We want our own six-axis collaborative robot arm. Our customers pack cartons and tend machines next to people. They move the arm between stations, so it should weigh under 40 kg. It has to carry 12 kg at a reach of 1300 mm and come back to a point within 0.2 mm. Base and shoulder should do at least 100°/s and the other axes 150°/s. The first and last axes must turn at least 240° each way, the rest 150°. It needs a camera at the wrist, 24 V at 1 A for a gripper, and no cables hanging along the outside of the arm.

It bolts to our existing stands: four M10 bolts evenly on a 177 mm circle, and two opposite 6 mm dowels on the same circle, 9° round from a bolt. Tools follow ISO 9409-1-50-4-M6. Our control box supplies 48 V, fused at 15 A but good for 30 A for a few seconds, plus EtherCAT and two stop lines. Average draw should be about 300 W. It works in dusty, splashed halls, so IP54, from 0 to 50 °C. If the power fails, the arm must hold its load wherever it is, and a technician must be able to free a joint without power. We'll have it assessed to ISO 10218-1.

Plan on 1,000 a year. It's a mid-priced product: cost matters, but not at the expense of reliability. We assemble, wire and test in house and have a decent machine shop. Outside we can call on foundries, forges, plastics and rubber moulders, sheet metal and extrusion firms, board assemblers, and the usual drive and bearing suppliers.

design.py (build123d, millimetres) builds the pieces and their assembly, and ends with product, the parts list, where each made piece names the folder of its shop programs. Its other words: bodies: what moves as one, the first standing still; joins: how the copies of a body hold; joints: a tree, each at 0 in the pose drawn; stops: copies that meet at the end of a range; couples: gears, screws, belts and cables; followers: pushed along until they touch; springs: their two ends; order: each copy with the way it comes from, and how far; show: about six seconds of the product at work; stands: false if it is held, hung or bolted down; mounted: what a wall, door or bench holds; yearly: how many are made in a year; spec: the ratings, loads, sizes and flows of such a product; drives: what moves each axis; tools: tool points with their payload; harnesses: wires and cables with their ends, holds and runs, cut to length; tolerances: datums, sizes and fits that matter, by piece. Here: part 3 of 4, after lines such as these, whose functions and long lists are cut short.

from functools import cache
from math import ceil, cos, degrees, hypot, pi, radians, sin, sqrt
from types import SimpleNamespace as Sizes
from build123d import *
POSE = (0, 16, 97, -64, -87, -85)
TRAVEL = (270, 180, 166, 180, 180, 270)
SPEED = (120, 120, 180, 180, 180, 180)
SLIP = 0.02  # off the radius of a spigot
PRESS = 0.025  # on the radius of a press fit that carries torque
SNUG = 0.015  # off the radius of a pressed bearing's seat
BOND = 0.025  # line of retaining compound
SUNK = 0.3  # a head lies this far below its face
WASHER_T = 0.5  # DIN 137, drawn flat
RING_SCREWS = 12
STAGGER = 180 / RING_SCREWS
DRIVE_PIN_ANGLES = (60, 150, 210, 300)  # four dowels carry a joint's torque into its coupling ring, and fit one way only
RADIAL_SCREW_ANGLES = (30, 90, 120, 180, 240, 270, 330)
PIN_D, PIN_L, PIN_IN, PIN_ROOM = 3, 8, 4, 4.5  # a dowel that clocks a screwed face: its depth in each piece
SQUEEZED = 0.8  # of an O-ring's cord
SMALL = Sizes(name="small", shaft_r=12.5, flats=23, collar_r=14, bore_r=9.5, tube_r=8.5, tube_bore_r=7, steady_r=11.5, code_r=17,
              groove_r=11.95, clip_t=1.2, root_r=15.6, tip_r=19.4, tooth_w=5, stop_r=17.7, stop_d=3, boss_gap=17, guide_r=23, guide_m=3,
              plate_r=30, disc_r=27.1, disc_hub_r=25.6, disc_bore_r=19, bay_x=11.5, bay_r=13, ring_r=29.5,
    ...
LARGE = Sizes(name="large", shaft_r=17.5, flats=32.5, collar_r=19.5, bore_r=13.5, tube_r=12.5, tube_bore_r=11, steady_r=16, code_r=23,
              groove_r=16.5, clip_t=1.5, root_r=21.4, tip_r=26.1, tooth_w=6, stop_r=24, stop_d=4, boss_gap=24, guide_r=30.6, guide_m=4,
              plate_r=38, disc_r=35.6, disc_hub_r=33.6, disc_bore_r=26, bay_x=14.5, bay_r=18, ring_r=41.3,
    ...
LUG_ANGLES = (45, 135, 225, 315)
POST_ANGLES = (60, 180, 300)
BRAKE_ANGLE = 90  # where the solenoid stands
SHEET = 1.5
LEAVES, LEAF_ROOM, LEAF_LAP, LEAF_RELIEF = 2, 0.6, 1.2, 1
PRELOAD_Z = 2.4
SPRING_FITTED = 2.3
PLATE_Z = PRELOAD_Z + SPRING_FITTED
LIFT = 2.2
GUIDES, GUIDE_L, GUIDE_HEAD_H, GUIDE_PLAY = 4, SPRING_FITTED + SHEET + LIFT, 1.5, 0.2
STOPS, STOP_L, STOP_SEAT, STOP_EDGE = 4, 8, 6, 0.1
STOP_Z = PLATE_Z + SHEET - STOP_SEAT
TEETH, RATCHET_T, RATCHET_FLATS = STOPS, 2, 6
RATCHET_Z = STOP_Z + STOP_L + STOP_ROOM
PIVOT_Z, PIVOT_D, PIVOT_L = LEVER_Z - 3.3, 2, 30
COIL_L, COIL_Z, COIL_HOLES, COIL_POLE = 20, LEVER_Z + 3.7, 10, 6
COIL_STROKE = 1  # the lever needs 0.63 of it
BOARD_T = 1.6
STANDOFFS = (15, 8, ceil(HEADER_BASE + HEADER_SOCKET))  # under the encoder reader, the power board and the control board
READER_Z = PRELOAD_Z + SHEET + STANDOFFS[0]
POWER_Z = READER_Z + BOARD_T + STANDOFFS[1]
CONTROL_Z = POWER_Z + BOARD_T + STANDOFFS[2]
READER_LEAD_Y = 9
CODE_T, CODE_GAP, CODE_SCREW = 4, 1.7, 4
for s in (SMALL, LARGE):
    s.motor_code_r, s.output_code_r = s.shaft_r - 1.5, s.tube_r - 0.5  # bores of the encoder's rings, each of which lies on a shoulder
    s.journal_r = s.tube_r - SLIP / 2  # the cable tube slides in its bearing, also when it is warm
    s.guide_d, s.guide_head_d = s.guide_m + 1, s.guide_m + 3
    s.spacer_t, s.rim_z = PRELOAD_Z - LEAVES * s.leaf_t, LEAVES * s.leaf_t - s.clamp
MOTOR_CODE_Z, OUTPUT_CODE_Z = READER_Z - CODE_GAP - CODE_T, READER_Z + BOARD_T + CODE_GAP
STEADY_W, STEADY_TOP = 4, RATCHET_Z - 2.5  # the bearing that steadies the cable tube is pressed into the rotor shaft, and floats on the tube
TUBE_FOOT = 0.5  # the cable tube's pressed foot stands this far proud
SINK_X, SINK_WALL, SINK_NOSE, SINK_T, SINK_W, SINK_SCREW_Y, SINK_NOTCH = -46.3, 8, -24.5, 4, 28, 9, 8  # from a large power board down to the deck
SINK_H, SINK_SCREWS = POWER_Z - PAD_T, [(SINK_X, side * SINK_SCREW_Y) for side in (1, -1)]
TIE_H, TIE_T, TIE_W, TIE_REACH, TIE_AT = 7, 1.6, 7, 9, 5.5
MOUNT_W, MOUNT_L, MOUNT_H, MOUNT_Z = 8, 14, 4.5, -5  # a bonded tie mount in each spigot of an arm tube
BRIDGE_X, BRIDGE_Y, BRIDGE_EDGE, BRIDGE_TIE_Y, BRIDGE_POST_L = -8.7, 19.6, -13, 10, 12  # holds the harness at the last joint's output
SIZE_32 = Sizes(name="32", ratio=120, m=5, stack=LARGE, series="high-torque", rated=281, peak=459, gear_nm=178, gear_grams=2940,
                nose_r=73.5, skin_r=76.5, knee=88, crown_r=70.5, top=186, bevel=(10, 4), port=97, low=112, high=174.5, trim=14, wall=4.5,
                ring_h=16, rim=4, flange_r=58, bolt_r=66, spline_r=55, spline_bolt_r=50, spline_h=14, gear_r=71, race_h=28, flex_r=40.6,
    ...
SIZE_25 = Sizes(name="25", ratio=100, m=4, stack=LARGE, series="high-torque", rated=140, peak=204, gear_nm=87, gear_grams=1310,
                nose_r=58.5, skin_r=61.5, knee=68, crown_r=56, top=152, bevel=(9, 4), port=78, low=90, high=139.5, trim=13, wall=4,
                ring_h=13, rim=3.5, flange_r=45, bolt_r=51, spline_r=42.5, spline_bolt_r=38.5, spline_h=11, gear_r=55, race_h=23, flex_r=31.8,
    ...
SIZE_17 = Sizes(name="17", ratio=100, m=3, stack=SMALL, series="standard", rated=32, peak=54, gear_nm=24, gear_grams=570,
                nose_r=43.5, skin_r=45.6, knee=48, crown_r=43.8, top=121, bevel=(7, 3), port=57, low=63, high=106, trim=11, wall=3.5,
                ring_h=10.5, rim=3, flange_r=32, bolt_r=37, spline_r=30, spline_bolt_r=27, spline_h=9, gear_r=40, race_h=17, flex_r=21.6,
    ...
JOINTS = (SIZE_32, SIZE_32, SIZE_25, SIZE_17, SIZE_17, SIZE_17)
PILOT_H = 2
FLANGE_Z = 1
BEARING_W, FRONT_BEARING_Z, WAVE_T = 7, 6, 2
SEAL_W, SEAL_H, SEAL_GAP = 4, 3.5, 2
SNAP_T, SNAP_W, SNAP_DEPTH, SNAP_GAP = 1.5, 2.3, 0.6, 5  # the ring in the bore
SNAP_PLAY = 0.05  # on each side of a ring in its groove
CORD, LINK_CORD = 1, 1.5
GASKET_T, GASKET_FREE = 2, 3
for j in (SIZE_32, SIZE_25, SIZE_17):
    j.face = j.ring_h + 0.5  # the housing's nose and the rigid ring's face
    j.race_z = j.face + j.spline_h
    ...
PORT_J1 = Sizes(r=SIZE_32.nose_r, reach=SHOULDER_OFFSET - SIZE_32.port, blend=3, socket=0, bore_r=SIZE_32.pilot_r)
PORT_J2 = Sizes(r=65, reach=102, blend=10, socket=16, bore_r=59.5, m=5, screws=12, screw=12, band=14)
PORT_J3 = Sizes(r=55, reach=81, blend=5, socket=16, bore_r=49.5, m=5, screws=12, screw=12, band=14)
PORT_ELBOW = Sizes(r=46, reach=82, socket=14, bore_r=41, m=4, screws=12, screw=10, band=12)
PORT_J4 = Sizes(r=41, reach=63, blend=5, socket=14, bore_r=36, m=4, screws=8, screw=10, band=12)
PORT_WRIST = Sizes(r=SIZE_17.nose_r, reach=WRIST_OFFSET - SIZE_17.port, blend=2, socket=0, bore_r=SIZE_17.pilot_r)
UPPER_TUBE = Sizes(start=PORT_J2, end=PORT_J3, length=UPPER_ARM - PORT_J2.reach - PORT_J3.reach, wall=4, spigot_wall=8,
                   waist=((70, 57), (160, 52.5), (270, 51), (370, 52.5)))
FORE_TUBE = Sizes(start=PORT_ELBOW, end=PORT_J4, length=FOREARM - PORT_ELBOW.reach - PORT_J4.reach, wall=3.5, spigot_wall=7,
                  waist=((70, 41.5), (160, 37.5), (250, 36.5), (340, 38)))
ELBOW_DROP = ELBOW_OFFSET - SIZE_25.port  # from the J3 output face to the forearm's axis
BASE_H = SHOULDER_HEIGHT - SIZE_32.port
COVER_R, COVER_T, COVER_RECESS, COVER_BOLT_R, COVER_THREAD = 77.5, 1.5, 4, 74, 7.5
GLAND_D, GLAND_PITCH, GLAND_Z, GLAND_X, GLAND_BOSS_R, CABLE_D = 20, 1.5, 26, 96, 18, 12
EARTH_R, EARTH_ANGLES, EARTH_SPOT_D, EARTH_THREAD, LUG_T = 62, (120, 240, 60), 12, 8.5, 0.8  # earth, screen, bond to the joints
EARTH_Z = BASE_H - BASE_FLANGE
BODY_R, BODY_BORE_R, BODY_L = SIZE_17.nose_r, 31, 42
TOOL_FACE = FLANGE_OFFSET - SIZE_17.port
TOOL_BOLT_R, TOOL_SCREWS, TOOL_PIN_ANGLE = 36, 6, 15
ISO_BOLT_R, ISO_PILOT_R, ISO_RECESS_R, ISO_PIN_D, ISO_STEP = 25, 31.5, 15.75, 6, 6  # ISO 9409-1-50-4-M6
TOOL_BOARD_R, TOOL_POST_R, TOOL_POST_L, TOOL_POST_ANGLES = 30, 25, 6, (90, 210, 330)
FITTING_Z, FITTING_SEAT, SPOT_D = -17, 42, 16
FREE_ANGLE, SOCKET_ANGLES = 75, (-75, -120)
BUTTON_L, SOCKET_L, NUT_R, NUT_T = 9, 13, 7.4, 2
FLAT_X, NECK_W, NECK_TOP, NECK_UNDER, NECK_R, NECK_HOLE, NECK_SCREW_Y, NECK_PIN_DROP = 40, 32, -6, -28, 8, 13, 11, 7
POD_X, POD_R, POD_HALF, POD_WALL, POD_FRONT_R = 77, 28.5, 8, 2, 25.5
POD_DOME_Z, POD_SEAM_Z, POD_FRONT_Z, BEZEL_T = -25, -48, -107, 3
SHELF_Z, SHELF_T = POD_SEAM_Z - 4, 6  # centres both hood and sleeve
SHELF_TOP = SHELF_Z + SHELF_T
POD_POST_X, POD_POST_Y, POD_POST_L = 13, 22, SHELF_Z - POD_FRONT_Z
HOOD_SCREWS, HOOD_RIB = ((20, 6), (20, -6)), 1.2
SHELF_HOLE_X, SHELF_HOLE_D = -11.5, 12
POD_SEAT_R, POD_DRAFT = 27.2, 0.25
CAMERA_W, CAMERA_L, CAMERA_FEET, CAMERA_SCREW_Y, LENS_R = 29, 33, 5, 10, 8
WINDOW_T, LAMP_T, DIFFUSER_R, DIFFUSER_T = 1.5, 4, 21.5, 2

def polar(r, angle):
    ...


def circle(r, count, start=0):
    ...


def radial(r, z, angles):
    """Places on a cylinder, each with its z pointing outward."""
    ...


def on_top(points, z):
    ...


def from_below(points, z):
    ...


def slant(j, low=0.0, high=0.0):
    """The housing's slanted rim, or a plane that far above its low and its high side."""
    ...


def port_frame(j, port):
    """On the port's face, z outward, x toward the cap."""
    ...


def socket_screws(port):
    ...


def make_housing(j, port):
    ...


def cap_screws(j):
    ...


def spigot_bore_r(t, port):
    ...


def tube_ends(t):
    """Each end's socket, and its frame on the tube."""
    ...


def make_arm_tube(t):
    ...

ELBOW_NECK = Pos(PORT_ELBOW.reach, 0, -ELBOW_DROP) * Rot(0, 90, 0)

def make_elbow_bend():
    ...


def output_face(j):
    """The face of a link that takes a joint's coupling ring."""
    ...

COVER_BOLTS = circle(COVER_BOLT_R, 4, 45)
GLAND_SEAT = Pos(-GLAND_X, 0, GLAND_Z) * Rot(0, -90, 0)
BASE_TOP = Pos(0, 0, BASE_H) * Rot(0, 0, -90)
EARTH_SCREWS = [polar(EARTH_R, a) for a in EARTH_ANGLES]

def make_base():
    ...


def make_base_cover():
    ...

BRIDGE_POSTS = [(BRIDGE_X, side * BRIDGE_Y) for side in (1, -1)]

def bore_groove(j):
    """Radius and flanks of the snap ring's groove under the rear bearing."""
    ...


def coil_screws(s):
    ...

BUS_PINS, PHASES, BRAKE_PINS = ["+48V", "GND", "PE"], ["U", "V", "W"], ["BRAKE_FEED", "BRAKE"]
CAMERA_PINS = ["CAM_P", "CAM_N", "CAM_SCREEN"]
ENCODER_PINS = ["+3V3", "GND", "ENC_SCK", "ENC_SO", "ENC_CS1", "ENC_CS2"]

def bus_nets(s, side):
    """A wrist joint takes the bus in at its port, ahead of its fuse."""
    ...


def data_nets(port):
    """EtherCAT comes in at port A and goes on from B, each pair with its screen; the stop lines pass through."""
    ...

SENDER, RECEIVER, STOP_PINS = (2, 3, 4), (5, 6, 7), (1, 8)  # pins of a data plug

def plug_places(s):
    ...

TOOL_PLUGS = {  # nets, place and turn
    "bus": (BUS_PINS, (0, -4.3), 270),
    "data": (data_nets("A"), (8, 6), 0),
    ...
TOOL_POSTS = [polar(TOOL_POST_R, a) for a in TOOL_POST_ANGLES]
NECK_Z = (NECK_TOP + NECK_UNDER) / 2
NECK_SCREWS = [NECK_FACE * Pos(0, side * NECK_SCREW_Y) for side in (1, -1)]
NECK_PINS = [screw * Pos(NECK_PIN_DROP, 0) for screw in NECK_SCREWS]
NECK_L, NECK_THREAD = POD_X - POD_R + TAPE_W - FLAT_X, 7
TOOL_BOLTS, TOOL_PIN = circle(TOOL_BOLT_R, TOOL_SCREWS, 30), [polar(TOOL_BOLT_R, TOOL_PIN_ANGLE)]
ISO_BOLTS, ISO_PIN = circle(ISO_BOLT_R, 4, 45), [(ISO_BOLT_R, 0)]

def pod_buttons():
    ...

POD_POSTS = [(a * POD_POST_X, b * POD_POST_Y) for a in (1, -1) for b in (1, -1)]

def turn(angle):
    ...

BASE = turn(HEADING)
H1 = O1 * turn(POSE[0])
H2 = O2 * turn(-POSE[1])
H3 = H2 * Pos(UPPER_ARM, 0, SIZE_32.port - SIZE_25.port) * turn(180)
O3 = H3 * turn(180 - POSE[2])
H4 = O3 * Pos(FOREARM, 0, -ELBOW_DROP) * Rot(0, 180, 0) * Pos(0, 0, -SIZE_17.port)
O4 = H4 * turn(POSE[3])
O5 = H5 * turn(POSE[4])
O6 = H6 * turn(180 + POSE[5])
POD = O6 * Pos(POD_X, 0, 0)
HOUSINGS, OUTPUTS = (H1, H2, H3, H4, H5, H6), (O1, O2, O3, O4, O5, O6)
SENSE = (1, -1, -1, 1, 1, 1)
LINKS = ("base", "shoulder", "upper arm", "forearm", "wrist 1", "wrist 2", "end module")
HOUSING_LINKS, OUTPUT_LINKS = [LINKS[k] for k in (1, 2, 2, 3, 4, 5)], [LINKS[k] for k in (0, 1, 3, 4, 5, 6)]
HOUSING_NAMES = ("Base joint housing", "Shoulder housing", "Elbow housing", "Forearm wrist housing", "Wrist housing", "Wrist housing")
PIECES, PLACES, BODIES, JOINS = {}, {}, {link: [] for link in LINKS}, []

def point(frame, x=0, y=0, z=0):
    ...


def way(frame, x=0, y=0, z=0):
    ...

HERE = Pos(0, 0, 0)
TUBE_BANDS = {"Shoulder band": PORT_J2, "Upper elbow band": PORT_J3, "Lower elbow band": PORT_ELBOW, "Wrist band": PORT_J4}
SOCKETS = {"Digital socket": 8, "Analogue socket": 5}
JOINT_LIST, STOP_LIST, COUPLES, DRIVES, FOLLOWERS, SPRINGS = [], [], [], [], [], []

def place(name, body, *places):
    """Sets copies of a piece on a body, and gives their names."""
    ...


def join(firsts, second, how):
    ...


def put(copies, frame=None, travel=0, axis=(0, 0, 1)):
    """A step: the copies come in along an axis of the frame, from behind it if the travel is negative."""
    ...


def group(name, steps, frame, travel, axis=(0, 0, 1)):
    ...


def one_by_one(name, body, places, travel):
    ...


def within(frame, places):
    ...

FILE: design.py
def build_brake(k):
    """Steps that build one brake on the bench."""
    j, body, tag = JOINTS[k], HOUSING_LINKS[k], f"J{k + 1}"
    s, B = j.stack, HOUSINGS[k] * Pos(0, 0, j.deck) * turn(BRAKE_ANGLE)
    guides = within(B, on_top(circle(s.guide_r, GUIDES, 45), PRELOAD_Z))
    coil, pivot_at = B * Pos(s.push_r, 0, COIL_Z), B * Pos(s.pivot_r, PIVOT_L / 2, PIVOT_Z) * Rot(90, 0, 0)
    disc = place(f"Brake disc {s.name}", body, B)
    ring = place(f"Preload ring {s.name}", body, B)
    springs = place(f"Brake spring {s.name}", body, *guides)
    plate = place(f"Ring plate {s.name}", f"{tag} ring plate", B * Pos(0, 0, PLATE_Z))
    stops = place(f"Stop pin {s.name}", f"{tag} ring plate", *within(B, on_top(circle(s.stop_r, STOPS), STOP_Z)))
    pins = place(f"Guide pin {s.name}", body, *guides)
    lever = place(f"Brake lever {s.name}", f"{tag} brake lever", B)
    pivot = place("Lever pivot", body, pivot_at)
    solenoid, rod = place(f"Brake solenoid {s.name}", body, coil), place(f"Solenoid rod {s.name}", f"{tag} solenoid rod", coil)
    join(stops, plate, "press")
    join(pivot, ring, "press")
    JOINT_LIST.extend([
        {"name": f"{tag} solenoid", "type": "slide", "on": body, "moves": f"{tag} solenoid rod", "at": point(coil), "axis": way(B, z=1),
         "range": [0, COIL_STROKE], "holds_by": "load"},  # the coil's field holds the rod out, and the brake springs push it back
        {"name": f"{tag} brake lever", "type": "hinge", "on": body, "moves": f"{tag} brake lever", "at": point(B, s.pivot_r, 0, PIVOT_Z),
         "axis": way(B, y=1), "range": [0, round(degrees(COIL_STROKE / (s.pivot_r - s.push_r)), 1)]},
        {"name": f"{tag} ring plate", "type": "slide", "on": body, "moves": f"{tag} ring plate", "at": point(B, z=PLATE_Z), "axis": way(B, z=1),
         "range": [0, LIFT]}])
    STOP_LIST.append({"joint": f"{tag} ring plate", "at": LIFT, "between": [*plate, pins[0]]})
    # The springs lift the lever through the ring plate; once that has stopped, the lever lies free under the rod
    FOLLOWERS.extend([{"joint": f"{tag} brake lever", "between": lever + rod, "toward": 1},
                      {"joint": f"{tag} ring plate", "between": plate + lever, "toward": 1}])
    SPRINGS.extend({"copy": copy, "from": [body, point(at)], "to": [f"{tag} ring plate", point(at, z=SPRING_FITTED)]}
                   for copy, at in zip(springs, guides))
    return [put(disc), put(ring, B, 10), put(springs, B, 35), *group(f"{tag} pinned plate", [put(plate), put(stops, B, 6)], B, 35),
            put(pins, B, 35), put(lever, B, 35), put(pivot, pivot_at, 50), put(solenoid + rod, B, 25),
            put(place("Solenoid washer", body, *within(B, coil_screws(s))), B, 12, (1, 0, 0)),
            put(place("Solenoid screw, thread lock", body, *[B * at * Pos(0, 0, WASHER_T) for at in coil_screws(s)]), B, 12, (1, 0, 0))]


def build_gear(k):
    """Steps that fit bearings, plate, rotor and flange to one gear."""
    j, H, O, fixed, out, tag = JOINTS[k], HOUSINGS[k], OUTPUTS[k], HOUSING_LINKS[k], OUTPUT_LINKS[k], f"J{k + 1}"
    n, rotor = j.name, f"{tag} rotor"
    flex, cam = place(f"Flexspline {n}", fixed, H), place(f"Wave generator {n}", rotor, H)
    race, spline = place(f"Flexible bearing {n}", rotor, H), place(f"Circular spline {n}", out, O)
    unit = [*flex, *place(f"Crossed roller outer ring {n}", fixed, H), *place(f"Crossed roller inner ring {n}", out, O), *spline, *cam, *race]
    inner = place(f"Input bearing inner ring {n}", rotor, H * Pos(0, 0, FRONT_BEARING_Z), H * Pos(0, 0, j.rear_bearing_z))
    front = place(f"Input bearing outer ring {n}", out, O * Pos(0, 0, FRONT_BEARING_Z))
    rear = place(f"Input bearing outer ring {n}", fixed, H * Pos(0, 0, j.rear_bearing_z))
    plate, seal = place(f"Bearing plate {n}", fixed, H), place(f"Lip seal {n}", fixed, H * Pos(0, 0, j.seat - SEAL_W))
    bore_ring = place(f"Bore snap ring {n}", fixed, H * Pos(0, 0, j.rear_bearing_z - SNAP_T))
    shaft_ring = place(f"Shaft snap ring {n}", rotor, H * Pos(0, 0, j.rear_bearing_z + BEARING_W))
    shaft, magnets = place(f"Rotor shaft {n}", rotor, H), place(f"Rotor {n}", rotor, H)
    flange, tube = place(f"Output flange {n}", out, O), place(f"Cable tube {n}", out, O)
    steady_z = Pos(0, 0, j.deck + STEADY_TOP - STEADY_W)
    steady = [*place(f"Tube bearing outer ring {j.stack.name}", rotor, H * steady_z),
              *place(f"Tube bearing inner ring {j.stack.name}", out, O * steady_z)]
    join(steady[:1], shaft, "press")
    join([*inner, *shaft], cam, "press")  # the gear's k5 bearing seats are drawn at size
    join([*rear, *seal], plate, "press")  # the seal's oversize rubber rim is drawn at size
    join(tube, flange, "press")
    join(magnets, shaft, "glue")
    join(bore_ring, plate, "snap")
    join(shaft_ring, cam, "snap")
    steps = [put(unit), put(place(f"Brim O-ring {n}", fixed, H * Pos(0, 0, j.plate_z - SQUEEZED * CORD / 2)), H, 50),
             *group(f"{tag} rear bearing", [put(plate), put([inner[1], *rear], H, -20), put(bore_ring, H, -10)], H, 60),
             put(shaft_ring, H, 50), put(seal, H, 50),
             *group(f"{tag} rotor", [put(shaft), put(steady, H, -70), put(magnets, H, 70)], H, 50),
             put([inner[0], *front], H, -15), put(place(f"Gear O-ring {n}", out, O * Pos(0, 0, j.face + SQUEEZED * CORD / 2)), H, -20),
             put(place(f"Wave spring {n}", out, O * Pos(0, 0, FRONT_BEARING_Z - WAVE_T)), H, -10),
             *group(f"{tag} flange with tube", [put(flange), put(tube, H, -j.top)], H, -j.top),
             put(place(f"Joint screw M{j.m}, thread lock", out,
                       *within(O, from_below(circle(j.spline_bolt_r, RING_SCREWS, STAGGER), FLANGE_Z + j.m + SUNK))), H, -30)]
    axis = way(H, z=SENSE[k])
    JOINT_LIST.extend([
        {"name": tag, "type": "hinge", "on": LINKS[k], "moves": LINKS[k + 1], "at": point(H, z=j.race_z + j.race_h / 2), "axis": axis,
         "range": [-TRAVEL[k] - POSE[k], TRAVEL[k] - POSE[k]]},  # the controller's limits
        {"name": rotor, "type": "hinge", "on": fixed, "moves": rotor, "at": point(H, z=j.rear_bearing_z + BEARING_W / 2), "axis": axis}])
    ratio, driven = (j.ratio + 1, spline) if fixed == LINKS[k] else (-j.ratio - 1, flex)
    # The drive runs from cam to flexible bearing, flexspline and circular spline; the teeth aren't drawn
    COUPLES.append({"follows": rotor, "drive": tag, "ratio": ratio, "between": race + driven, "unit": True})
    return steps, shaft, magnets


MODULES = []


def build_joint(k):
    """Steps that build one joint in its housing, without its cap."""
    j, H, O, fixed, out, tag = JOINTS[k], HOUSINGS[k], OUTPUTS[k], HOUSING_LINKS[k], OUTPUT_LINKS[k], f"J{k + 1}"
    s, D, rotor = j.stack, H * Pos(0, 0, j.deck), f"{tag} rotor"

    def lugs(z):
        return [D * turn(a) * Pos(s.lug_r, 0, z) for a in LUG_ANGLES]

    def fit_code_ring(name, body, z, bore_r):
        """Its set screw faces the housing's low side."""
        return [put(place(f"{name} encoder ring {s.name}", body, D * Pos(0, 0, z)), H, 60),
                *one_by_one("Encoder screw, thread lock", body, within(D, radial(bore_r - SLIP / 2 + CODE_SCREW, z + CODE_T / 2, [180])), 15)]

    def fit_heat_bridge():
        bridge, pad = place("Heat bridge", fixed, D), place("Thermal pad", fixed, D * Pos(SINK_NOSE, 0, SINK_H))
        join(pad, bridge, "glue")
        return [put(bridge, H, 70), put(place("Heat bridge screw, thread lock", fixed, *within(D, on_top(SINK_SCREWS, SINK_H - 3 - SUNK))), H, 50),
                put(pad, H, 50)]

    housing = place(HOUSING_NAMES[k], fixed, H)
    stator, windings = place(f"Stator {j.name}", fixed, H), place(f"Stator windings {j.name}", fixed, H)
    gear, shaft, magnets = build_gear(k)
    clip = place(f"Circlip {s.name}", rotor, D * Pos(0, 0, RATCHET_Z + RATCHET_T))
    reader = place(f"Encoder reader {s.name}", fixed, D * Pos(0, 0, READER_Z))
    power, control = place(f"Power board {s.name}", fixed, D * Pos(0, 0, POWER_Z)), place(f"Control board {s.name}", fixed, D * Pos(0, 0, CONTROL_Z))
    bars = place(f"Tie bar {s.name}", fixed, *[D * turn(a) * Pos(polar(s.lug_r, 45)[0], 0, CONTROL_Z + BOARD_T) for a in (0, 180)])
    screws = place("Board screw, thread lock", fixed, *lugs(CONTROL_Z + BOARD_T + TIE_H))
    join(stator, housing, "glue")
    join(clip, shaft, "snap")  # opened with pliers
    # Rated: the lesser of the gear's mean torque and the motor's lasting torque. Peak: the gear's repeated peak.
    DRIVES.append({"joint": tag, "by": stator + magnets, "rated": j.rated, "peak": j.peak, "speed": SPEED[k], "brake": True})
    MODULES.append(Sizes(housing=housing[0], windings=windings[0], reader=reader[0], power=power[0], control=control[0], bars=bars, last=screws[-1],
                         solenoid=f"Brake solenoid {s.name}-{sum(other.stack is s for other in JOINTS[:k + 1])}"))
    return [put(housing), put(stator + windings, H, -j.deck), *group(f"{tag} gear", gear, H, -j.top),
            put(place(f"Gear screw M{j.m}, thread lock", fixed, *within(H, from_below(circle(j.bolt_r, RING_SCREWS), j.race_z))), H, -80),
            *one_by_one(f"Resilient plate {j.name}", fixed, [D * Pos(0, 0, n * s.leaf_t) for n in range(LEAVES)], 70),
            put(place(f"Spacer ring {s.name}", fixed, D * Pos(0, 0, LEAVES * s.leaf_t)), H, 70),
            *group(f"{tag} brake", build_brake(k), H, 70), put(place(f"Standoff {STANDOFFS[0]}", fixed, *lugs(PRELOAD_Z + SHEET)), H, 75),
            put(place(f"Ratchet {s.name}", rotor, D * Pos(0, 0, RATCHET_Z)), H, 65), put(clip, H, 65),
            *fit_code_ring("Motor", rotor, MOTOR_CODE_Z, s.motor_code_r), put(reader, H, 55),
            *fit_code_ring("Output", out, OUTPUT_CODE_Z, s.output_code_r), *(fit_heat_bridge() if s is LARGE else []),
            put(place(f"Standoff {STANDOFFS[1]}", fixed, *lugs(READER_Z + BOARD_T)), H, 60), put(power, H, 50),
            put(place(f"Standoff {STANDOFFS[2]}", fixed, *lugs(POWER_Z + BOARD_T)), H, 50), put(control, H, 40), put(bars, H, 40), put(screws, H, 40),
            put(place(f"Standoff {j.post_l}", fixed, *[D * turn(a) * Pos(j.post_r, 0) for a in POST_ANGLES]), H, 80)]


def fit_pins(copy, body, places, name="Clocking pin"):
    """Dowels that stand out of a face of this copy."""
    steps = one_by_one(name, body, [at * Pos(0, 0, -PIN_IN) for at in places], 10)
    join([step["put"][0] for step in steps], [copy], "press")  # m6 dowels are drawn at size
    return steps


RING_SEATS = ("Base-1", "Base joint housing-1", "Elbow bend-1", "Wrist housing-1", "Wrist housing-2", "End module body-1")


def fit_ring(k):
    """The coupling ring that was reamed and numbered with this joint's output flange goes on the link that the output carries."""
    j, O, out = JOINTS[k], OUTPUTS[k], OUTPUT_LINKS[k]
    return [*fit_pins(RING_SEATS[k], out, [O * Pos(j.bolt_r, 0)]),
            put(place(f"Link O-ring {j.name}", out, O * Pos(0, 0, -PILOT_H - SQUEEZED * LINK_CORD / 2)), O, 20),
            put(place(f"Coupling ring {j.name}", out, O), O, 20),
            put(place(f"Joint screw M{j.m}, thread lock", out, *within(O, on_top(circle(j.bolt_r, RING_SCREWS, STAGGER), j.ring_h - j.m - SUNK))), O,
                30)]


def close_ring(k):
    j, O, out = JOINTS[k], OUTPUTS[k], OUTPUT_LINKS[k]
    pins = one_by_one(f"Drive pin {j.name}", out, within(O, radial(j.flange_r - j.pin_depth, j.radial_z, DRIVE_PIN_ANGLES)), 30)
    join([step["put"][0] for step in pins], [f"Coupling ring {j.name}-{JOINTS[:k + 1].count(j)}"], "press")
    return [*pins,
            *one_by_one(f"Joint screw M{j.m}, thread lock", out, within(O, radial(j.band_r - j.m - SUNK, j.radial_z, RADIAL_SCREW_ANGLES)), 30),
            {"put": place(f"Seam band {j.name}", out, O), "in_place": "opened"}]


def tie_mounts(t, frame):
    return [frame * end * Pos(spigot_bore_r(t, port), 0, MOUNT_Z) for port, end in tube_ends(t)]


def fit_tube(arm, t, frame):
    body = arm.lower()
    tube, mounts = place(f"{arm} tube", body, frame), one_by_one("Tie mount", body, tie_mounts(t, frame), -25)
    join([step["put"][0] for step in mounts], tube, "glue")
    return group(f"{body} tube", [put(tube), *mounts], frame, 30)


def close_socket(band, arm, socket, frame):
    body = arm.lower()
    join([f"{arm} tube-1"], [f"{socket}-1"], "glue")  # a retaining compound of medium strength, which parts again, takes the play out of the spigot
    return [*one_by_one(f"{arm} screw, thread lock", body, within(frame, socket_screws(TUBE_BANDS[band])), 20),
            {"put": place(band, body, frame), "in_place": "opened"}]


def fit_cap(k):
    j, H, body = JOINTS[k], HOUSINGS[k], HOUSING_LINKS[k]
    trim, cap = place(f"Trim ring {j.name}", body, H), place(f"Cap {j.name}", body, H)
    gasket = place(f"Cap gasket {j.name}", body, H * slant(j).offset(GASKET_T - GASKET_FREE).location)
    join([*cap, *gasket], trim, "glue")
    return [*group(f"J{k + 1} cap", [put(cap), put(trim, H, -70), put(gasket, H, -70)], H, 80),
            put(place("Cover screw", body, *within(H, cap_screws(j))), H, 20)]

def build_end_module():
    end = LINKS[6]
    bracket, tape = place("Camera bracket", end, POD), place("Neck seal", end, POD)
    join(tape, bracket, "glue")
    sockets = within(O6, radial(FITTING_SEAT, FITTING_Z, SOCKET_ANGLES))
    steps = [put(place("End module body", end, O6)), *fit_ring(5),
             *one_by_one("Push button", end, within(O6, radial(FITTING_SEAT, FITTING_Z, [FREE_ANGLE])), 20),
             *[put(place(name, end, at), at, 20) for name, at in zip(SOCKETS, sockets)], *one_by_one("Socket cap", end, sockets, 10),
             *fit_pins("End module body-1", end, [O6 * NECK_PINS[0]], "Bracket pin"),
             *fit_pins("End module body-1", end, within(O6, [NECK_PINS[1] * turn(90), from_below(TOOL_PIN, -BODY_L)[0] * turn(-TOOL_PIN_ANGLE)])),
             put(bracket, O6, 20, (1, 0, 0)), put(tape, O6, 30),
             put(place("Bracket screw, thread lock", end, *[O6 * at * Pos(0, 0, NECK_L - 4 - SUNK) for at in NECK_SCREWS]), O6, 20, (1, 0, 0)),
             put(place("Camera", end, POD * Pos(0, 0, SHELF_Z)), O6, -20),
             put(place("Camera screw, thread lock", end, *within(POD, on_top([(0, CAMERA_SCREW_Y), (0, -CAMERA_SCREW_Y)], SHELF_TOP))), O6, 20)]
    buttons = within(POD, pod_buttons())
    nut_z = sqrt((POD_R - POD_WALL) ** 2 - NUT_R ** 2) - POD_SEAT_R
    hood = [put(place("Pod hood", end, POD)), *one_by_one("Push button", end, buttons, 15),
            *one_by_one("Button nut", end, [at * Pos(0, 0, nut_z) for at in buttons], -8)]
    front = POD * Pos(0, 0, POD_FRONT_Z)
    bezel, diffuser, lens_hood = place("Pod bezel", end, POD), place("Lamp diffuser", end, front), place("Lens hood", end, front)
    window, lamp = place("Camera window", end, front * Pos(0, 0, -WINDOW_T)), place("Ring lamp", end, front * Pos(0, 0, DIFFUSER_T))
    join(diffuser, bezel, "glue")
    join(lens_hood + lamp, diffuser, "glue")
    join(window, lens_hood, "glue")
    return [*steps, *group("hood", hood, O6, 50), put(place("Hood screw", end, *within(POD, from_below(HOOD_SCREWS, SHELF_Z))), O6, -90),
            put(place(f"Standoff {POD_POST_L}", end, *within(POD, from_below(POD_POSTS, SHELF_Z))), O6, -90),
            put(place("Pod seal", end, POD), O6, -90), put(place("Pod sleeve", end, POD), O6, -90),
            *group("bezel", [put(bezel), put(diffuser, O6, 10), put(lens_hood, O6, 10), put(window, O6, -10), put(lamp, O6, 10)], O6, -20),
            put(place("Cover screw", end, *within(POD, from_below(POD_POSTS, POD_FRONT_Z - BEZEL_T))), O6, -15)]


def fit_tie_bridge():
    end, under = LINKS[6], FLANGE_Z - BRIDGE_POST_L - SHEET
    return [put(place(f"Standoff {BRIDGE_POST_L}", end, *within(O6, from_below(BRIDGE_POSTS, FLANGE_Z))), O6, -15),
            put(place("Tie bridge", end, O6 * Pos(0, 0, under)), O6, -10),
            put(place("Tool board screw, thread lock", end, *within(O6, from_below(BRIDGE_POSTS, under))), O6, -15)]


def fit_tool_flange():
    end, board_z = LINKS[6], TOOL_POST_L - BODY_L
    light = place("Light ring", end, O6 * Pos(0, 0, -BODY_L))
    join(light, ["End module body-1"], "glue")  # bedded in clear silicone, which closes the windows
    steps = [put(place("Tool flange", end, O6)), put(place(f"Standoff {TOOL_POST_L}", end, *within(O6, on_top(TOOL_POSTS, -BODY_L))), O6, 15),
             put(place("Tool board", end, O6 * Pos(0, 0, board_z)), O6, 10),
             put(place("Tool board screw, thread lock", end, *within(O6, on_top(TOOL_POSTS, board_z + BOARD_T))), O6, 15)]
    return [put(light, O6, -80), put(place("Link O-ring 17", end, O6 * Pos(0, 0, SQUEEZED * LINK_CORD / 2 - BODY_L)), O6, -80),
            *group("tool flange", steps, O6, -90),
            put(place("Flange screw, thread lock", end, *within(O6, from_below(TOOL_BOLTS, ISO_STEP - TOOL_FACE + 4 + SUNK))), O6, -80)]


NECK_2, NECK_3 = H2 * port_frame(SIZE_32, PORT_J2), H3 * port_frame(SIZE_25, PORT_J3)
NECK_E, NECK_4 = O3 * ELBOW_NECK, H4 * port_frame(SIZE_17, PORT_J4)
ORDER = [
    put(place("Base", "base", BASE)), put(place("Cable gland", "base", BASE * GLAND_SEAT), BASE * GLAND_SEAT, 30), *fit_ring(0),
    *group("J1", build_joint(0), H1, 40), *close_ring(0),
    put(place("Earth washer", "base", *within(BASE, from_below(EARTH_SCREWS, EARTH_Z - LUG_T))), BASE, -60),
    put(place("Earth screw", "base", *within(BASE, from_below(EARTH_SCREWS, EARTH_Z - LUG_T - WASHER_T))), BASE, -60), *fit_ring(1),
    *group("J2", build_joint(1), H2, 40), *close_ring(1),
    *fit_tube("Upper arm", UPPER_TUBE, NECK_2), *close_socket("Shoulder band", "Upper arm", "Shoulder housing", NECK_2),
    *group("J3", build_joint(2), NECK_2, 30), *close_socket("Upper elbow band", "Upper arm", "Elbow housing", NECK_3),
    *group("elbow bend", [put(place("Elbow bend", "forearm", O3)), *fit_ring(2)], O3, -40), *close_ring(2),
    *fit_tube("Forearm", FORE_TUBE, NECK_E), *close_socket("Lower elbow band", "Forearm", "Elbow bend", NECK_E),
    *group("J4", build_joint(3), NECK_E, 30), *close_socket("Wrist band", "Forearm", "Forearm wrist housing", NECK_4),
    *group("J5", [*build_joint(4), *fit_ring(3)], O4, -30), *close_ring(3),
    *group("J6", [*build_joint(5), *fit_ring(4)], O5, -30), *close_ring(4), *fit_tie_bridge(),
    *group("end module", build_end_module(), O6, -30), *close_ring(5), *fit_tool_flange(),
    put(place("Base cover", "base", BASE * Pos(0, 0, COVER_RECESS - COVER_T)), BASE, -20),
    put(place("Cover screw", "base", *within(BASE, from_below(COVER_BOLTS, COVER_RECESS - COVER_T))), BASE, -20),
    *[step for k in range(6) for step in fit_cap(k)],
]

# ---------------------------------------------------------------- wiring
# 48 V comes from the control box through the robot cable, and passes from power board to power board: 15 A without end (slow fuse), and
# 30 A for the seconds of a loaded lift. It runs to the wrist in MR30 plugs (15 A, 30 A at peak) and AWG16 (15.6 A).
# Each wrist board has a 6.3 A fuse at its inlet, ahead of the AWG20 (8.8 A) and AWG22 (6.6 A) wires and the VH plugs (10 A).
# The box's capacitor bank and its brake chopper (54 V) lie on the arm's side of fuse and contactor, so braking energy always has a way back.
# Each power board makes 12 V, 1 A and, for control board and encoder, 3.3 V, 0.5 A; the tool board makes 5 V, 3.3 V and 24 V, 1.5 A for the tool.
# The digital socket can take all of it, through an electronic fuse; the analogue socket feeds a sensor, through a resettable fuse.
# Stop: the box brakes the arm with its motors, and then drops two 24 V lines, STOP_A and STOP_B. In each joint each line holds a relay closed, and
# the two in series feed SAFE_12V to the gate drivers and the brake's low switch. The joint's controller can open the first, its monitor the second.
# Motor: three half bridges on the power board, through the motor leads. Brake: 48 V between a high and a low switch on the power board, through
# the stacking header and the brake leads; it sets when SAFE_12V goes. Encoders: SPI port of the control board, through the encoder leads.
# EtherCAT runs in two screened twisted pairs from control board to control board and on to the tool board. The camera's single-pair Ethernet has
# a third, in one piece from the first joint to the tool board: it passes three plugs, and carries the camera's 12 V, 0.13 A too.
# Twist: the wires lie loose through each joint, laid straight at the middle of its travel. The pairs bear 1340 degrees a metre each way, the single
# wires 1700 and more. J1 to J6 ask 640, 670, 560, 970, 970 and 1320 at most; J1 and J6 wind part of their turn into a loop round the axis.
# Earth: the cable's earth core and its outer screen each end on a screw in the base. A third wire of the bus bonds the base to each joint's housing
# and to the tool flange, through a plated hole of the board and its standoffs.
# Buttons, ring lamp and the two tool sockets: inputs and outputs of the tool board, through their own leads.
HARNESSES = []
COLOURS = ("orange", "yellow", "blue", "violet", "brown", "red", "white", "green", "black", "grey")
BUS_COLOURS, PAIR_COLOURS = ("red", "black", "green-yellow"), ("white", "blue", "grey")
SIGNAL = "AWG28 silicone"
HEAVY, LIGHT, FINE, STOP_WIRE = (f"AWG{gauge} PTFE flex" for gauge in (16, 20, 22, 28))
PAIR, PAIR_D = "2x0.05 screened robot cable, twisted pair 100 ohm", 1.5
BUNDLE_R = {HEAVY: 2.7, LIGHT: 2.2, FINE: 2}
BUS_AMPS, WRIST_AMPS, SIGNAL_AMPS, CAMERA_AMPS = 15, 6, 0.03, 0.13


def board_top(k):
    return HOUSINGS[k] * Pos(0, 0, JOINTS[k].deck + CONTROL_Z + BOARD_T)


def path(frame, *points):
    return [point(frame, *p) for p in points]


def lead(copy, frame, at, out, row, pitch, by="lead"):
    return {"on": copy, "by": by, "at": point(frame, *at), "out": way(frame, *out), "row": way(frame, *row), "pitch": pitch}


def wires(nets, first, second, size, amps):
    """A net that stands twice is two wires from one pin of the first end."""
    return [[net, f"{first}.{nets.index(net) + 1}", f"{second}.{n + 1}", f"{size} {COLOURS[nets.index(net)]}", amps]
            for n, net in enumerate(nets) if net]


def wire_net(ours, theirs):
    return ours if ours == theirs else f"{ours}>{theirs}"


def screened_pair(first, second, nets, first_pins, second_pins, amps):
    """Two twisted cores, and the drain of their screen."""
    cores = [[net, str(a), str(b), colour, load] for net, a, b, colour, load in zip(nets, first_pins, second_pins, PAIR_COLOURS, (amps, amps, 0))]
    return {"kind": PAIR, "d": PAIR_D, "from": first, "to": second, "cores": cores}


def tie_x(s):
    return polar(s.lug_r, 45)[0] - TIE_AT


def way_out(k, side, aside=0):
    """From a joint's boards down its cable tube, or past them to its port."""
    j, H, T = JOINTS[k], HOUSINGS[k], board_top(k)
    if side == "centre":
        return [point(T, aside, 0, -10), *path(H, (aside, 0, j.seat), (aside, 0, j.race_z))]
    rise = j.stack.notch_x + 6
    return [point(T, rise, aside, 0),
            *path(H, (rise, aside, j.deck + 14), (j.stator_r + 9, aside, j.stator_top + 5), (j.skin_r + 5, aside, j.port))]


def joint_end(k, side, port, size, **later):
    """One end of a section at a joint: its two plugs, its tie, its branches, and its way out."""
    T, module, tag, s = board_top(k), MODULES[k], f"J{k + 1}", JOINTS[k].stack
    places, n, out = plug_places(s), 1 if side == "centre" else 2, way_out(k, side)
    x, z, high = tie_x(s), TIE_H + BUNDLE_R[size], s.loop_z
    (px, py), (dx, dy) = places[side], places[port]
    if side == "centre":
        x, out = -x, [point(T, -4, 0, z - 4), *out]
        power, data = [(x - 8, -8, z + 2), (px - 7, py + 4, high)], [(x - 10, 9, z + 3), (x - 2, dy - 1, high + 1)]
    else:
        power, data = [(x - 11, -7, z + 2), (px + 3, py + 8, high)], [(x - 16, 6, z + 2), (dx - 6, dy - 2, high + 2)]
    lengths, far = s.branches[side], dx * x < 0
    threaded = {"fitted_in_place": True} if s is SMALL and side == "centre" else {}  # its contacts pass the cable tube without their housing
    return Sizes(power=f"{tag} power", data=f"{tag} data", hold=f"{tag} tie", port=port, bus=bus_nets(s, side), out=out,
                 ends={f"{tag} power": {"board": module.power, "ref": f"J{n}", **threaded, **later},
                       f"{tag} data": {"board": module.control, "ref": "J1" if port == "A" else "J2", "keyed": f"label {port}", **later}},
                 holds={f"{tag} tie": {"tie": module.bars[2 - n], "at": point(T, x, 0, z), "along": way(T, x=1), **later}},
                 runs=[[f"{tag} tie", lengths[0], *path(T, *power), f"{tag} power"],
                       [f"{tag} tie", lengths[1 + far], *path(T, *data), f"{tag} data"]])


def tool_plug(name):
    return {"board": "Tool board-1", "ref": f"J{list(TOOL_PLUGS).index(name) + 1}"}


def tool_tie(r, aside=0):
    at = point(O6, BRIDGE_X, BRIDGE_TIE_Y + aside, FLANGE_Z - BRIDGE_POST_L + r)
    return {"tie": "Tie bridge-1", "at": at, "along": way(O6, x=-1), "after": "Tie bridge-1"}


def tube_holds(first, t, frame, r, aside=0, **later):
    """Ties in both ends of a tube, pulled and cut on the bench while the tube is loose."""
    return {f"tube tie {first + n}": {"tie": f"Tie mount-{first + n}", "at": point(at, -MOUNT_H - r, aside), "along": way(frame, z=1), **later}
            for n, at in enumerate(tie_mounts(t, frame))}


def section_between(name, after, a, b, size, amps, lengths, between=(), holds=None):
    """The bus, the stop lines and two pairs; one board's sender meets the next one's receiver."""
    ours, theirs = data_nets(a.port), data_nets(b.port)
    bus = [[wire_net(*nets), f"{a.power}.{n + 1}", f"{b.power}.{n + 1}", f"{size} {BUS_COLOURS[n]}", 0 if "PE" in nets else amps]
           for n, nets in enumerate(zip(a.bus, b.bus))]
    stops = [[ours[pin - 1], f"{a.data}.{pin}", f"{b.data}.{pin}", f"{STOP_WIRE} {colour}", SIGNAL_AMPS] for pin, colour in zip(STOP_PINS, COLOURS)]
    pairs = [screened_pair(a.data, b.data, [wire_net(ours[n - 1], theirs[m - 1]) for n, m in zip(here, there)], here, there, SIGNAL_AMPS)
             for here, there in ((SENDER, RECEIVER), (RECEIVER, SENDER))]
    runs = [[a.hold, lengths[0], *a.out, *between, *reversed(b.out), b.hold]]
    if holds:
        near, far = holds
        runs = [[a.hold, lengths[0], *a.out, *between, near], {"via": [near, lengths[1], far], "cover": "braid"},
                [far, lengths[2], *reversed(b.out), b.hold]]
    HARNESSES.append({"name": name, "after": after, "ends": {**a.ends, **b.ends}, "holds": {**a.holds, **(holds or {}), **b.holds},
                      "runs": [*runs, *a.runs, *b.runs], "wires": bus + stops, "cables": pairs})


def camera_joint(side, other):
    """The inline plug under the first joint's cap."""
    T = board_top(0)
    return {"by": "PicoBlade 3", "at": point(T, -8, 0, 27), "out": way(T, x=side), "row": way(T, y=1), "mates": f"{other}.camera", "body": LINKS[1]}


def robot_cable():
    end, (plus, minus, earth), nets = joint_end(0, "centre", "A", HEAVY), BUS_COLOURS, data_nets("A")
    inside = [["+48V", "strip.1", f"{end.power}.1", f"{HEAVY} {plus}", BUS_AMPS], ["GND", "strip.2", f"{end.power}.2", f"{HEAVY} {minus}", BUS_AMPS],
              ["PE", "strip.3", "earth.1", f"{HEAVY} {earth}", 0], ["SCREEN", "strip.4", "screen.1", f"{FINE} grey", 0],
              *[[nets[pin - 1], f"strip.{n + 5}", f"{end.data}.{pin}", f"{STOP_WIRE} {COLOURS[n]}", SIGNAL_AMPS] for n, pin in enumerate(STOP_PINS)]]
    pairs = [*[screened_pair("strip", end.data, [nets[pin - 1] for pin in pins], cores, pins, SIGNAL_AMPS)
               for cores, pins in (((7, 8, 9), SENDER), ((10, 11, 12), RECEIVER))],
             screened_pair("strip", "camera", CAMERA_PINS, (13, 14, 15), (1, 2, 3), CAMERA_AMPS)]
    cores = [[net, str(n + 1), str(n + 1), kind.split()[-1] + (" 2.5 mm2" if HEAVY in kind else ""), amps]
             for n, (net, _, _, kind, amps) in enumerate(inside)]
    cores += [[net, pin, pin, colour, amps] for pair in pairs for net, pin, _, colour, amps in pair["cores"]]
    lugs = {name: {"on": f"Earth screw-{n + 1}", "by": "ring M4", "at": point(BASE, x, y, EARTH_Z), "out": way(BASE, -x, -y), "row": way(BASE, z=-1)}
            for n, (name, (x, y)) in enumerate(zip(("earth", "screen", "bond"), EARTH_SCREWS))}
    tails = [["strip", 75, *path(BASE, (-38, 3, GLAND_Z + 3), (-22, 22, EARTH_Z - 8)), "earth"],
             ["strip", 75, *path(BASE, (-38, -3, GLAND_Z + 3), (-22, -22, EARTH_Z - 8)), "screen"],
             ["strip", 110, *path(BASE, (-35, 6, GLAND_Z), (-10, 28, GLAND_Z + 10), (17, 33, EARTH_Z - 5)), "bond"],
             [end.hold, 58, *path(board_top(0), (-39, 0, 18), (-28, 0, 27)), "camera"]]
    loop = path(BASE, (-32, -16, 22), (-10, -40, 19), (24, -34, 19), (38, -4, 21), (24, 18, 27), (5, 10, 40), (0, 0, BASE_H - 6))
    # The cable has three power cores, two stop lines and three screened pairs in a screen, and runs on for 3 m to the control box
    HARNESSES.append({"name": "Robot cable", "after": "Earth screw-1",
                      "ends": {**end.ends, **lugs, "box": {"by": "open", "at": point(BASE, -308, -208, CABLE_D / 2 + 0.5), "out": way(BASE, 1, 2)},
                               "strip": {"by": "strip", "at": point(BASE, -55, 0, GLAND_Z), "along": way(BASE, x=1)},
                               "camera": camera_joint(-1, "Camera cable")},
                      "holds": {**end.holds, "gland": {"by": "Cable gland-1", "at": point(BASE * GLAND_SEAT, z=12), "along": way(BASE, x=1)}},
                      "runs": [["box", 302, *path(BASE, (-231, -86, 14), (-162, -13, 24)), "gland", 53, "strip"],
                               ["strip", 420, *loop, *reversed(end.out), end.hold], *tails, *end.runs],
                      "wires": [*inside, ["PE", "bond.1", f"{end.power}.3", f"{HEAVY} {earth}", 0]],
                      "cables": [{"kind": f"{len(cores)}x0.14 screened robot cable", "d": CABLE_D, "from": "box", "to": "strip", "cores": cores},
                                 *pairs]})


def elbow_way(aside=0):
    return path(O3, (0, aside, -5), (8, aside, -45), (35, aside, -ELBOW_DROP - 20))


def tool_loop(aside=0):
    """Three quarters of a turn round the last joint's axis."""
    return [point(O6, *polar(r + aside, angle), -8) for r, angle in ((10, 225), (17, 265), (23, 305), (24, 350), (20, 35))]


def camera_cable():
    """Threaded through each joint with that joint's section, and tied beside it."""
    r, aside = PAIR_D / 2, -3.3

    def joint_tie(k, after):
        T = board_top(k)
        at = point(T, tie_x(JOINTS[k].stack), aside, TIE_H + r)
        return {f"J{k + 1} tie": {"tie": MODULES[k].bars[0], "at": at, "along": way(T, x=1), "after": after}}

    centre, port = ([way_out(k, side, aside) for k in range(6)] for side in ("centre", "port"))
    holds = {**joint_tie(0, "Seam band 32-2"), **joint_tie(1, "Shoulder band-1"), **tube_holds(1, UPPER_TUBE, NECK_2, r, aside, after="Tie mount-2"),
             **joint_tie(2, "Upper elbow band-1"), **tube_holds(3, FORE_TUBE, NECK_E, r, aside, after="Tie mount-4"), **joint_tie(3, "Wrist band-1"),
             **joint_tie(4, "Seam band 17-1"), **joint_tie(5, "Seam band 17-2"), "tool tie": tool_tie(r, aside)}
    run = ["camera", 42, "J1 tie", 270, *port[0], *reversed(centre[1]), "J2 tie", 148, *port[1], "tube tie 1", 480, "tube tie 2",
           125, *reversed(port[2]), "J3 tie", 295, *centre[2], *elbow_way(aside), "tube tie 3", 440, "tube tie 4", 113, *reversed(port[3]), "J4 tie",
           186, *centre[3], *reversed(port[4]), "J5 tie", 186, *centre[4], *reversed(port[5]), "J6 tie", 205, *centre[5], *tool_loop(aside),
           "tool tie", 66, *path(O6, (-23, 10, -15), (-15, 16, -24), (-5, 14, -19)), "link"]
    HARNESSES.append({"name": "Camera cable", "after": "Seam band 32-2", "holds": holds, "runs": [run],
                      "ends": {"camera": camera_joint(1, "Robot cable"), "link": {**tool_plug("link"), "keyed": "label LINK"}},
                      "cables": [screened_pair("camera", "link", CAMERA_PINS, (1, 2, 3), (1, 2, 3), CAMERA_AMPS)]})


def leads(name, after, unit, socket, nets, length, points, size=SIGNAL, amps=0.2):
    HARNESSES.append({"name": name, "after": after, "ends": {"unit": unit, "board": socket}, "runs": [["unit", length, *points, "board"]],
                      "wires": wires(nets, "unit", "board", size, amps)})


def joint_leads(k):
    j, H, T, module, tag = JOINTS[k], HOUSINGS[k], board_top(k), MODULES[k], f"J{k + 1}"
    s, D, places = j.stack, H * Pos(0, 0, j.deck), plug_places(j.stack)
    rise, side, bar, high = s.notch_x + 4.5, s.window - 7, polar(s.lug_r, 45)[0], s.loop_z
    (mx, my), (ex, ey), (bx, by) = places["motor"], places["encoder"], places["brake"]
    coil = H * turn(-20) * Pos(j.stator_r - j.stator_rim, 0, j.winding_top)
    at, out = ((-5, 0, 0), (0, 0, 1)) if j is SIZE_32 else ((0, 0, -2.5), (1, 0, 0.4))
    leads(f"{tag} motor leads", module.last, lead(module.windings, coil, at, out, (0, 1, 0), 3 if s is LARGE else 2),
          {"board": module.power, "ref": "J3", "keyed": "of the other gender than the bus plugs"}, PHASES, j.motor_lead,
          [point(D, rise, -side, 18), *path(T, (rise, -side, 2), (bar, -side - 3, 11), (mx + 6, my + 3, high))], j.motor_wire, j.motor_amps)
    leads(f"{tag} encoder leads", module.last,
          lead(module.reader, D, (s.notch_x - 3, READER_LEAD_Y, READER_Z + BOARD_T / 2), (1, 0, 0), (0, 1, 0), 1),
          {"board": module.control, "ref": "J3"}, ENCODER_PINS, s.encoder_lead,
          path(T, (rise, side, -8), (rise, side, 3), (bar, side + 3, 10), (ex + 6, ey - 3, high)))
    leads(f"{tag} brake leads", module.last, lead(module.solenoid, D, (-1, s.push_r + 5, COIL_Z + COIL_L), (0, 0, 1), (1, 0, 0), 1),
          {"board": module.control, "ref": "J4"}, BRAKE_PINS, 31,
          path(T, (-1.5, s.push_r + 6, 3), (-4, s.push_r + 7, 9), (bx + 1, by + 3, 12.5)))


def end_module_leads():
    """Each has a loop of slack, to be plugged in with the flange held off."""
    after = "Seam band 17-3"
    loops = [[(24, 10, -22), (13, 24, -26), (-4, 26, -24), (-4, 19, -20)],
             *[[(21, 8 * side, -20), (17, 20 * side, -24), (8, 17 * side, -23), (12, 5 * side, -20)] for side in (1, -1)]]
    fittings = zip(("free", "digital", "analogue"), ("Push button-1", "Digital socket-1", "Analogue socket-1"), (FREE_ANGLE, *SOCKET_ANGLES),
                   (BUTTON_L, SOCKET_L, SOCKET_L), (68, 62, 62), loops)
    for name, copy, angle, depth, length, loop in fittings:
        unit = lead(copy, O6 * turn(angle), (FITTING_SEAT - depth, 0, FITTING_Z), (-1, 0, 0), (0, 1, 0), 0.8)
        leads(f"{name.capitalize()} leads", after, unit, {**tool_plug(name), "fitted_in_place": True}, TOOL_PLUGS[name][0], length,
              path(O6 * turn(angle), *loop), amps={"free": 0.02, "digital": 0.75, "analogue": 0.5}[name])
    camera = lead("Camera-1", POD, (-11, 2, SHELF_Z - CAMERA_FEET), (0, 0, 1), (0, 1, 0), 1)
    HARNESSES.append({"name": "Camera leads", "after": "Camera-1",
                      "ends": {"unit": camera, "board": {**tool_plug("camera"), "keyed": "label CAMERA"}},
                      "runs": [["unit", 150, *path(POD, (-11, 2.5, SHELF_TOP), (-13, 3, NECK_Z - 6)),
                                *path(O6, (FLAT_X + NECK_L, 3, NECK_Z), (BODY_BORE_R, 3, NECK_Z), (23, 11, -19), (14, 24, -21), (4, 22, -17),
                                      (7, 13, -17)), "board"]],
                      "cables": [screened_pair("unit", "board", CAMERA_PINS, (1, 2, 3), (3, 2, 1), CAMERA_AMPS)]})
    ends = {"lamp": lead("Ring lamp-1", POD, (-16, 0, POD_FRONT_Z + DIFFUSER_T + LAMP_T), (0, 0, 1), (0, 1, 0), 2, "solder"),
            **{f"button {n + 1}": lead(f"Push button-{n + 2}", POD * at, (0, 0, -BUTTON_L), (0, 0, -1), (1, 0, 0), 2)
               for n, at in enumerate(pod_buttons())}}
    pins = [f"{end}.{pin}" for end in ends for pin in (1, 2)]
    HARNESSES.append({"name": "Pod leads", "after": "Camera-1", "ends": {**ends, "board": {**tool_plug("pod"), "fitted_in_place": True}},
                      "holds": {"fork": {"at": point(POD, -14, -2, NECK_Z), "along": way(POD, x=1), "body": LINKS[6]}},
                      "runs": [["board", 92, *path(O6, (17, 4, -19), (9, -3, -17), (13, -13, -18), (23, -9, -18), (BODY_BORE_R, -2, NECK_Z)), "fork"],
                               *[["fork", length, f"button {n + 1}"] for n, length in enumerate((33, 26, 22))],
                               ["fork", 150, *path(POD, (-6, -2, -28), (SHELF_HOLE_X, -2, SHELF_Z + 2), (-19, -5, -60), (-18, -19, -68),
                                                   (-3, -26, -76), (1, -21, -88), (-14, -11, -92)), "lamp"]],
                      "wires": [[net, f"board.{n + 1}", pin, f"{SIGNAL} {COLOURS[n]}", 0.1]
                                for n, (net, pin) in enumerate(zip(TOOL_PLUGS["pod"][0], pins))]})


TOOL_END = Sizes(power="tool power", data="tool data", hold="tool tie", port="A", bus=BUS_PINS, out=[],
                 ends={"tool power": tool_plug("bus"), "tool data": tool_plug("data")}, holds={"tool tie": tool_tie(BUNDLE_R[FINE])},
                 runs=[["tool tie", 66, *path(O6, (-22, 6, -11), (-23, -5, -17), (-13, -7, -19), (-4, -5, -17)), "tool power"],
                       ["tool tie", 74, *path(O6, (-24, 7, -14), (-20, 1, -23), (-10, 3, -21), (1, 5, -17)), "tool data"]])
robot_cable()
section_between("Shoulder section", "Seam band 32-2", joint_end(0, "port", "B", HEAVY), joint_end(1, "centre", "A", HEAVY), HEAVY, BUS_AMPS, [285])
# An arm tube comes with its section tied in; each tail is drawn through its joint on a cord as tube and socket go together.
section_between("Upper arm section", "Tie mount-2", joint_end(1, "port", "B", HEAVY, after="Shoulder band-1"),
                joint_end(2, "port", "A", HEAVY, after="Upper elbow band-1"), HEAVY, BUS_AMPS, [150, 480, 125],
                holds=tube_holds(1, UPPER_TUBE, NECK_2, BUNDLE_R[HEAVY]))
section_between("Forearm section", "Tie mount-4", joint_end(2, "centre", "B", HEAVY, after="Lower elbow band-1"),
                joint_end(3, "port", "A", HEAVY, after="Wrist band-1"), HEAVY, WRIST_AMPS, [300, 440, 108], elbow_way(),
                tube_holds(3, FORE_TUBE, NECK_E, BUNDLE_R[HEAVY]))
section_between("First wrist section", "Seam band 17-1", joint_end(3, "centre", "B", LIGHT), joint_end(4, "port", "A", LIGHT),
                LIGHT, WRIST_AMPS, [205])
section_between("Second wrist section", "Seam band 17-2", joint_end(4, "centre", "B", LIGHT), joint_end(5, "port", "A", LIGHT), LIGHT, 4, [205])
section_between("Tool section", f"Standoff {BRIDGE_POST_L}-1", joint_end(5, "centre", "B", FINE), TOOL_END, FINE, 1, [236], tool_loop())
camera_cable()
for k in range(6):
    joint_leads(k)
end_module_leads()


# ---------------------------------------------------------------- assembly
def copies(name, piece):
    return [at * piece for at in PLACES[name]]


def fits(datum, *rounds, faces=(), close=(), pins=()):
    """Bores and spigots with their fits, faces that set a gap along the axis, those that set end play, and dowel holes."""
    features = [*[{"at": at, "size": size, "ra": 1.6} for at, size in rounds], *[{"at": at, "place": 0.05} for at in faces],
                *[{"at": at, "place": SNAP_PLAY / 2} for at in close], *[{"at": at, "size": "H7", "position": 0.03} for at in pins]]
    return {"general": "ISO 2768-mK", "datums": [datum, features[0]["at"]], "features": features}


def ground(r, under, top):
    """A thickness that sets a brake's clamp."""
    return {"general": "ISO 2768-mK", "datums": [[0, r, under]], "features": [{"at": [0, r, top], "place": 0.01, "ra": 0.8}]}


def port_fit(frame, port):
    return point(frame, 0, port.bore_r, -1.5), "H8"


def port_pins(frame, port, j):
    return [] if port.socket else [point(frame, j.bolt_r, 0, -PIN_IN / 2)]


def housing_fits(j, port):
    face = port_frame(j, port)
    return fits([0, j.nose_r - 1, j.face], ([0, j.gear_r, j.plate_z], "H8"), ([0, j.stator_r + BOND, j.stator_z], "H8"), port_fit(face, port),
                faces=[[*polar(j.bolt_r, 90 + STAGGER), j.seat], [0, j.stack.lug_r, j.deck]], pins=port_pins(face, port, j))


def tube_fits(t):
    return fits([0, t.start.bore_r + 2, 0], *[(point(frame, 0, port.bore_r - BOND, -1.5), "h7") for port, frame in tube_ends(t)])


def joint_fits(j):
    s, n, foot, between = j.stack, j.name, j.stack.tube_r + TUBE_FOOT, j.bearing_r - 1
    ledge = [0, j.flange_r - 1, FLANGE_Z]

    def drive_holes(r):
        return [point(at) for at in radial(r, j.radial_z, DRIVE_PIN_ANGLES)]

    return {
        f"Bearing plate {n}": fits([0, j.brim_r + 1, j.plate_z], ([0, j.brim_r - SLIP / 2, j.plate_z - 0.6], "h6"),
                                   ([0, j.bearing_r - SNUG, j.rear_bearing_z + 3], "H7"), ([0, j.shaft_r + SEAL_H, j.seat - SEAL_W / 2], "H8"),
                                   ([0, j.hub_r, j.rear_bearing_z], "h9"), faces=[[0, j.spline_r, j.seat]],
                                   close=[[0, between, j.rear_bearing_z + BEARING_W], [0, j.bearing_r + SNAP_DEPTH / 2, bore_groove(j)[1]]]),
        f"Output flange {n}": fits([0, j.flex_r, j.face], ([0, j.spline_r, j.face + 1], "H6"), ([0, j.bearing_r, FRONT_BEARING_Z + 2], "H7"),
                                   ([0, foot, 2], "H7"), ([0, j.flange_r - SLIP, j.face], "h6"),
                                   faces=[[0, between, FRONT_BEARING_Z - WAVE_T], [0, foot + 1, -1], ledge], pins=drive_holes(j.flange_r - 2)),
        f"Coupling ring {n}": fits([0, j.bolt_r, 0], ([0, j.flange_r, j.rim - 1], "H6"), ([0, j.pilot_r - SLIP, -1], "h7"), faces=[ledge],
                                   pins=[[j.bolt_r, 0, PIN_IN / 2], *drive_holes(j.flange_r + 3)]),
        f"Cable tube {n}": fits([0, foot + 1, -1], ([0, foot + PRESS, 2], "h6"), ([0, s.journal_r, j.deck], "h6"),
                                ([0, s.output_code_r - SLIP / 2, j.deck + OUTPUT_CODE_Z + 2], "h6"),
                                faces=[[0, s.tube_r - 0.3, j.deck + OUTPUT_CODE_Z]]),
        f"Rotor shaft {n}": fits([0, j.magnet_r, j.rotor_z], ([0, j.shaft_r - PRESS, j.stator_z], "H6"),
                                 ([0, s.steady_r - SNUG, j.deck + STEADY_TOP - 2], "H7"),
                                 ([0, s.motor_code_r - SLIP / 2, j.deck + MOTOR_CODE_Z + 2], "h6"), ([0, j.magnet_r - BOND, j.stator_z + 3], "h7"),
                                 faces=[[0, j.shaft_r - 0.6, j.shaft_end], [0, s.collar_r - 0.5, j.deck + RATCHET_Z]]),
    }


BASE_FACE, BEND_FACE, BODY_FACE = (output_face(j) for j in (SIZE_32, SIZE_25, SIZE_17))

TOLERANCES = {
    **{name: housing_fits(j, port) for name, j, port in zip(HOUSING_NAMES, JOINTS, (PORT_J1, PORT_J2, PORT_J3, PORT_J4, PORT_WRIST))},
    **joint_fits(SIZE_32), **joint_fits(SIZE_25), **joint_fits(SIZE_17),
    **{f"Brake disc {s.name}": ground(s.disc_r - 0.8, s.rim_z, PRELOAD_Z) for s in (LARGE, SMALL)},
    **{f"Spacer ring {s.name}": ground(s.ring_r - 1, 0, s.spacer_t) for s in (LARGE, SMALL)},
    "Upper arm tube": tube_fits(UPPER_TUBE),
    "Forearm tube": tube_fits(FORE_TUBE),
    "Base": fits([0, SIZE_32.nose_r - 1, BASE_H], port_fit(BASE_TOP, BASE_FACE), pins=port_pins(BASE_TOP, BASE_FACE, SIZE_32)),
    "Elbow bend": fits([0, SIZE_25.nose_r - 1, 0], port_fit(HERE, BEND_FACE), port_fit(ELBOW_NECK, PORT_ELBOW),
                       pins=port_pins(HERE, BEND_FACE, SIZE_25)),
    "End module body": fits([0, BODY_R - 1, 0], port_fit(HERE, BODY_FACE), ([0, BODY_BORE_R, 2 - BODY_L], "H8"),
                            pins=[*port_pins(HERE, BODY_FACE, SIZE_17), [*TOOL_PIN[0], 2 - BODY_L], *[point(at, z=-2) for at in NECK_PINS]]),
    "Tool flange": fits([0, ISO_BOLT_R, -TOOL_FACE], ([0, ISO_RECESS_R, 3 - TOOL_FACE], "H7"), ([0, ISO_PILOT_R, 3 - TOOL_FACE], "h8"),
                        ([0, BODY_BORE_R - SLIP, 2 - BODY_L], "h7"), pins=[[*ISO_PIN[0], 3 - TOOL_FACE], [*TOOL_PIN[0], -2 - BODY_L]]),
    "Camera bracket": fits([FLAT_X - POD_X, 0, NECK_TOP - 2], pins=[point(Pos(-POD_X, 0) * at, z=2) for at in NECK_PINS]),
    "together": [[f"Coupling ring {j.name}", f"Output flange {j.name}"] for j in (SIZE_32, SIZE_25, SIZE_17)],  # the drive pins' holes
}

if __name__ == "__main__":
    assembly = Compound(children=[
        *copies("Base", make_base()),  # Base
        *copies("Base cover", make_base_cover()),  # Base cover
        *copies("Base joint housing", make_housing(SIZE_32, PORT_J1)),  # Base joint housing
        *copies("Shoulder housing", make_housing(SIZE_32, PORT_J2)),  # Shoulder housing
        *copies("Elbow housing", make_housing(SIZE_25, PORT_J3)),  # Elbow housing
        *copies("Forearm wrist housing", make_housing(SIZE_17, PORT_J4)),  # Forearm wrist housing
        *copies("Wrist housing", make_housing(SIZE_17, PORT_WRIST)),  # Wrist housing
        *copies("Upper arm tube", make_arm_tube(UPPER_TUBE)),  # Upper arm tube
        *copies("Forearm tube", make_arm_tube(FORE_TUBE)),  # Forearm tube
        *copies("Elbow bend", make_elbow_bend()),  # Elbow bend
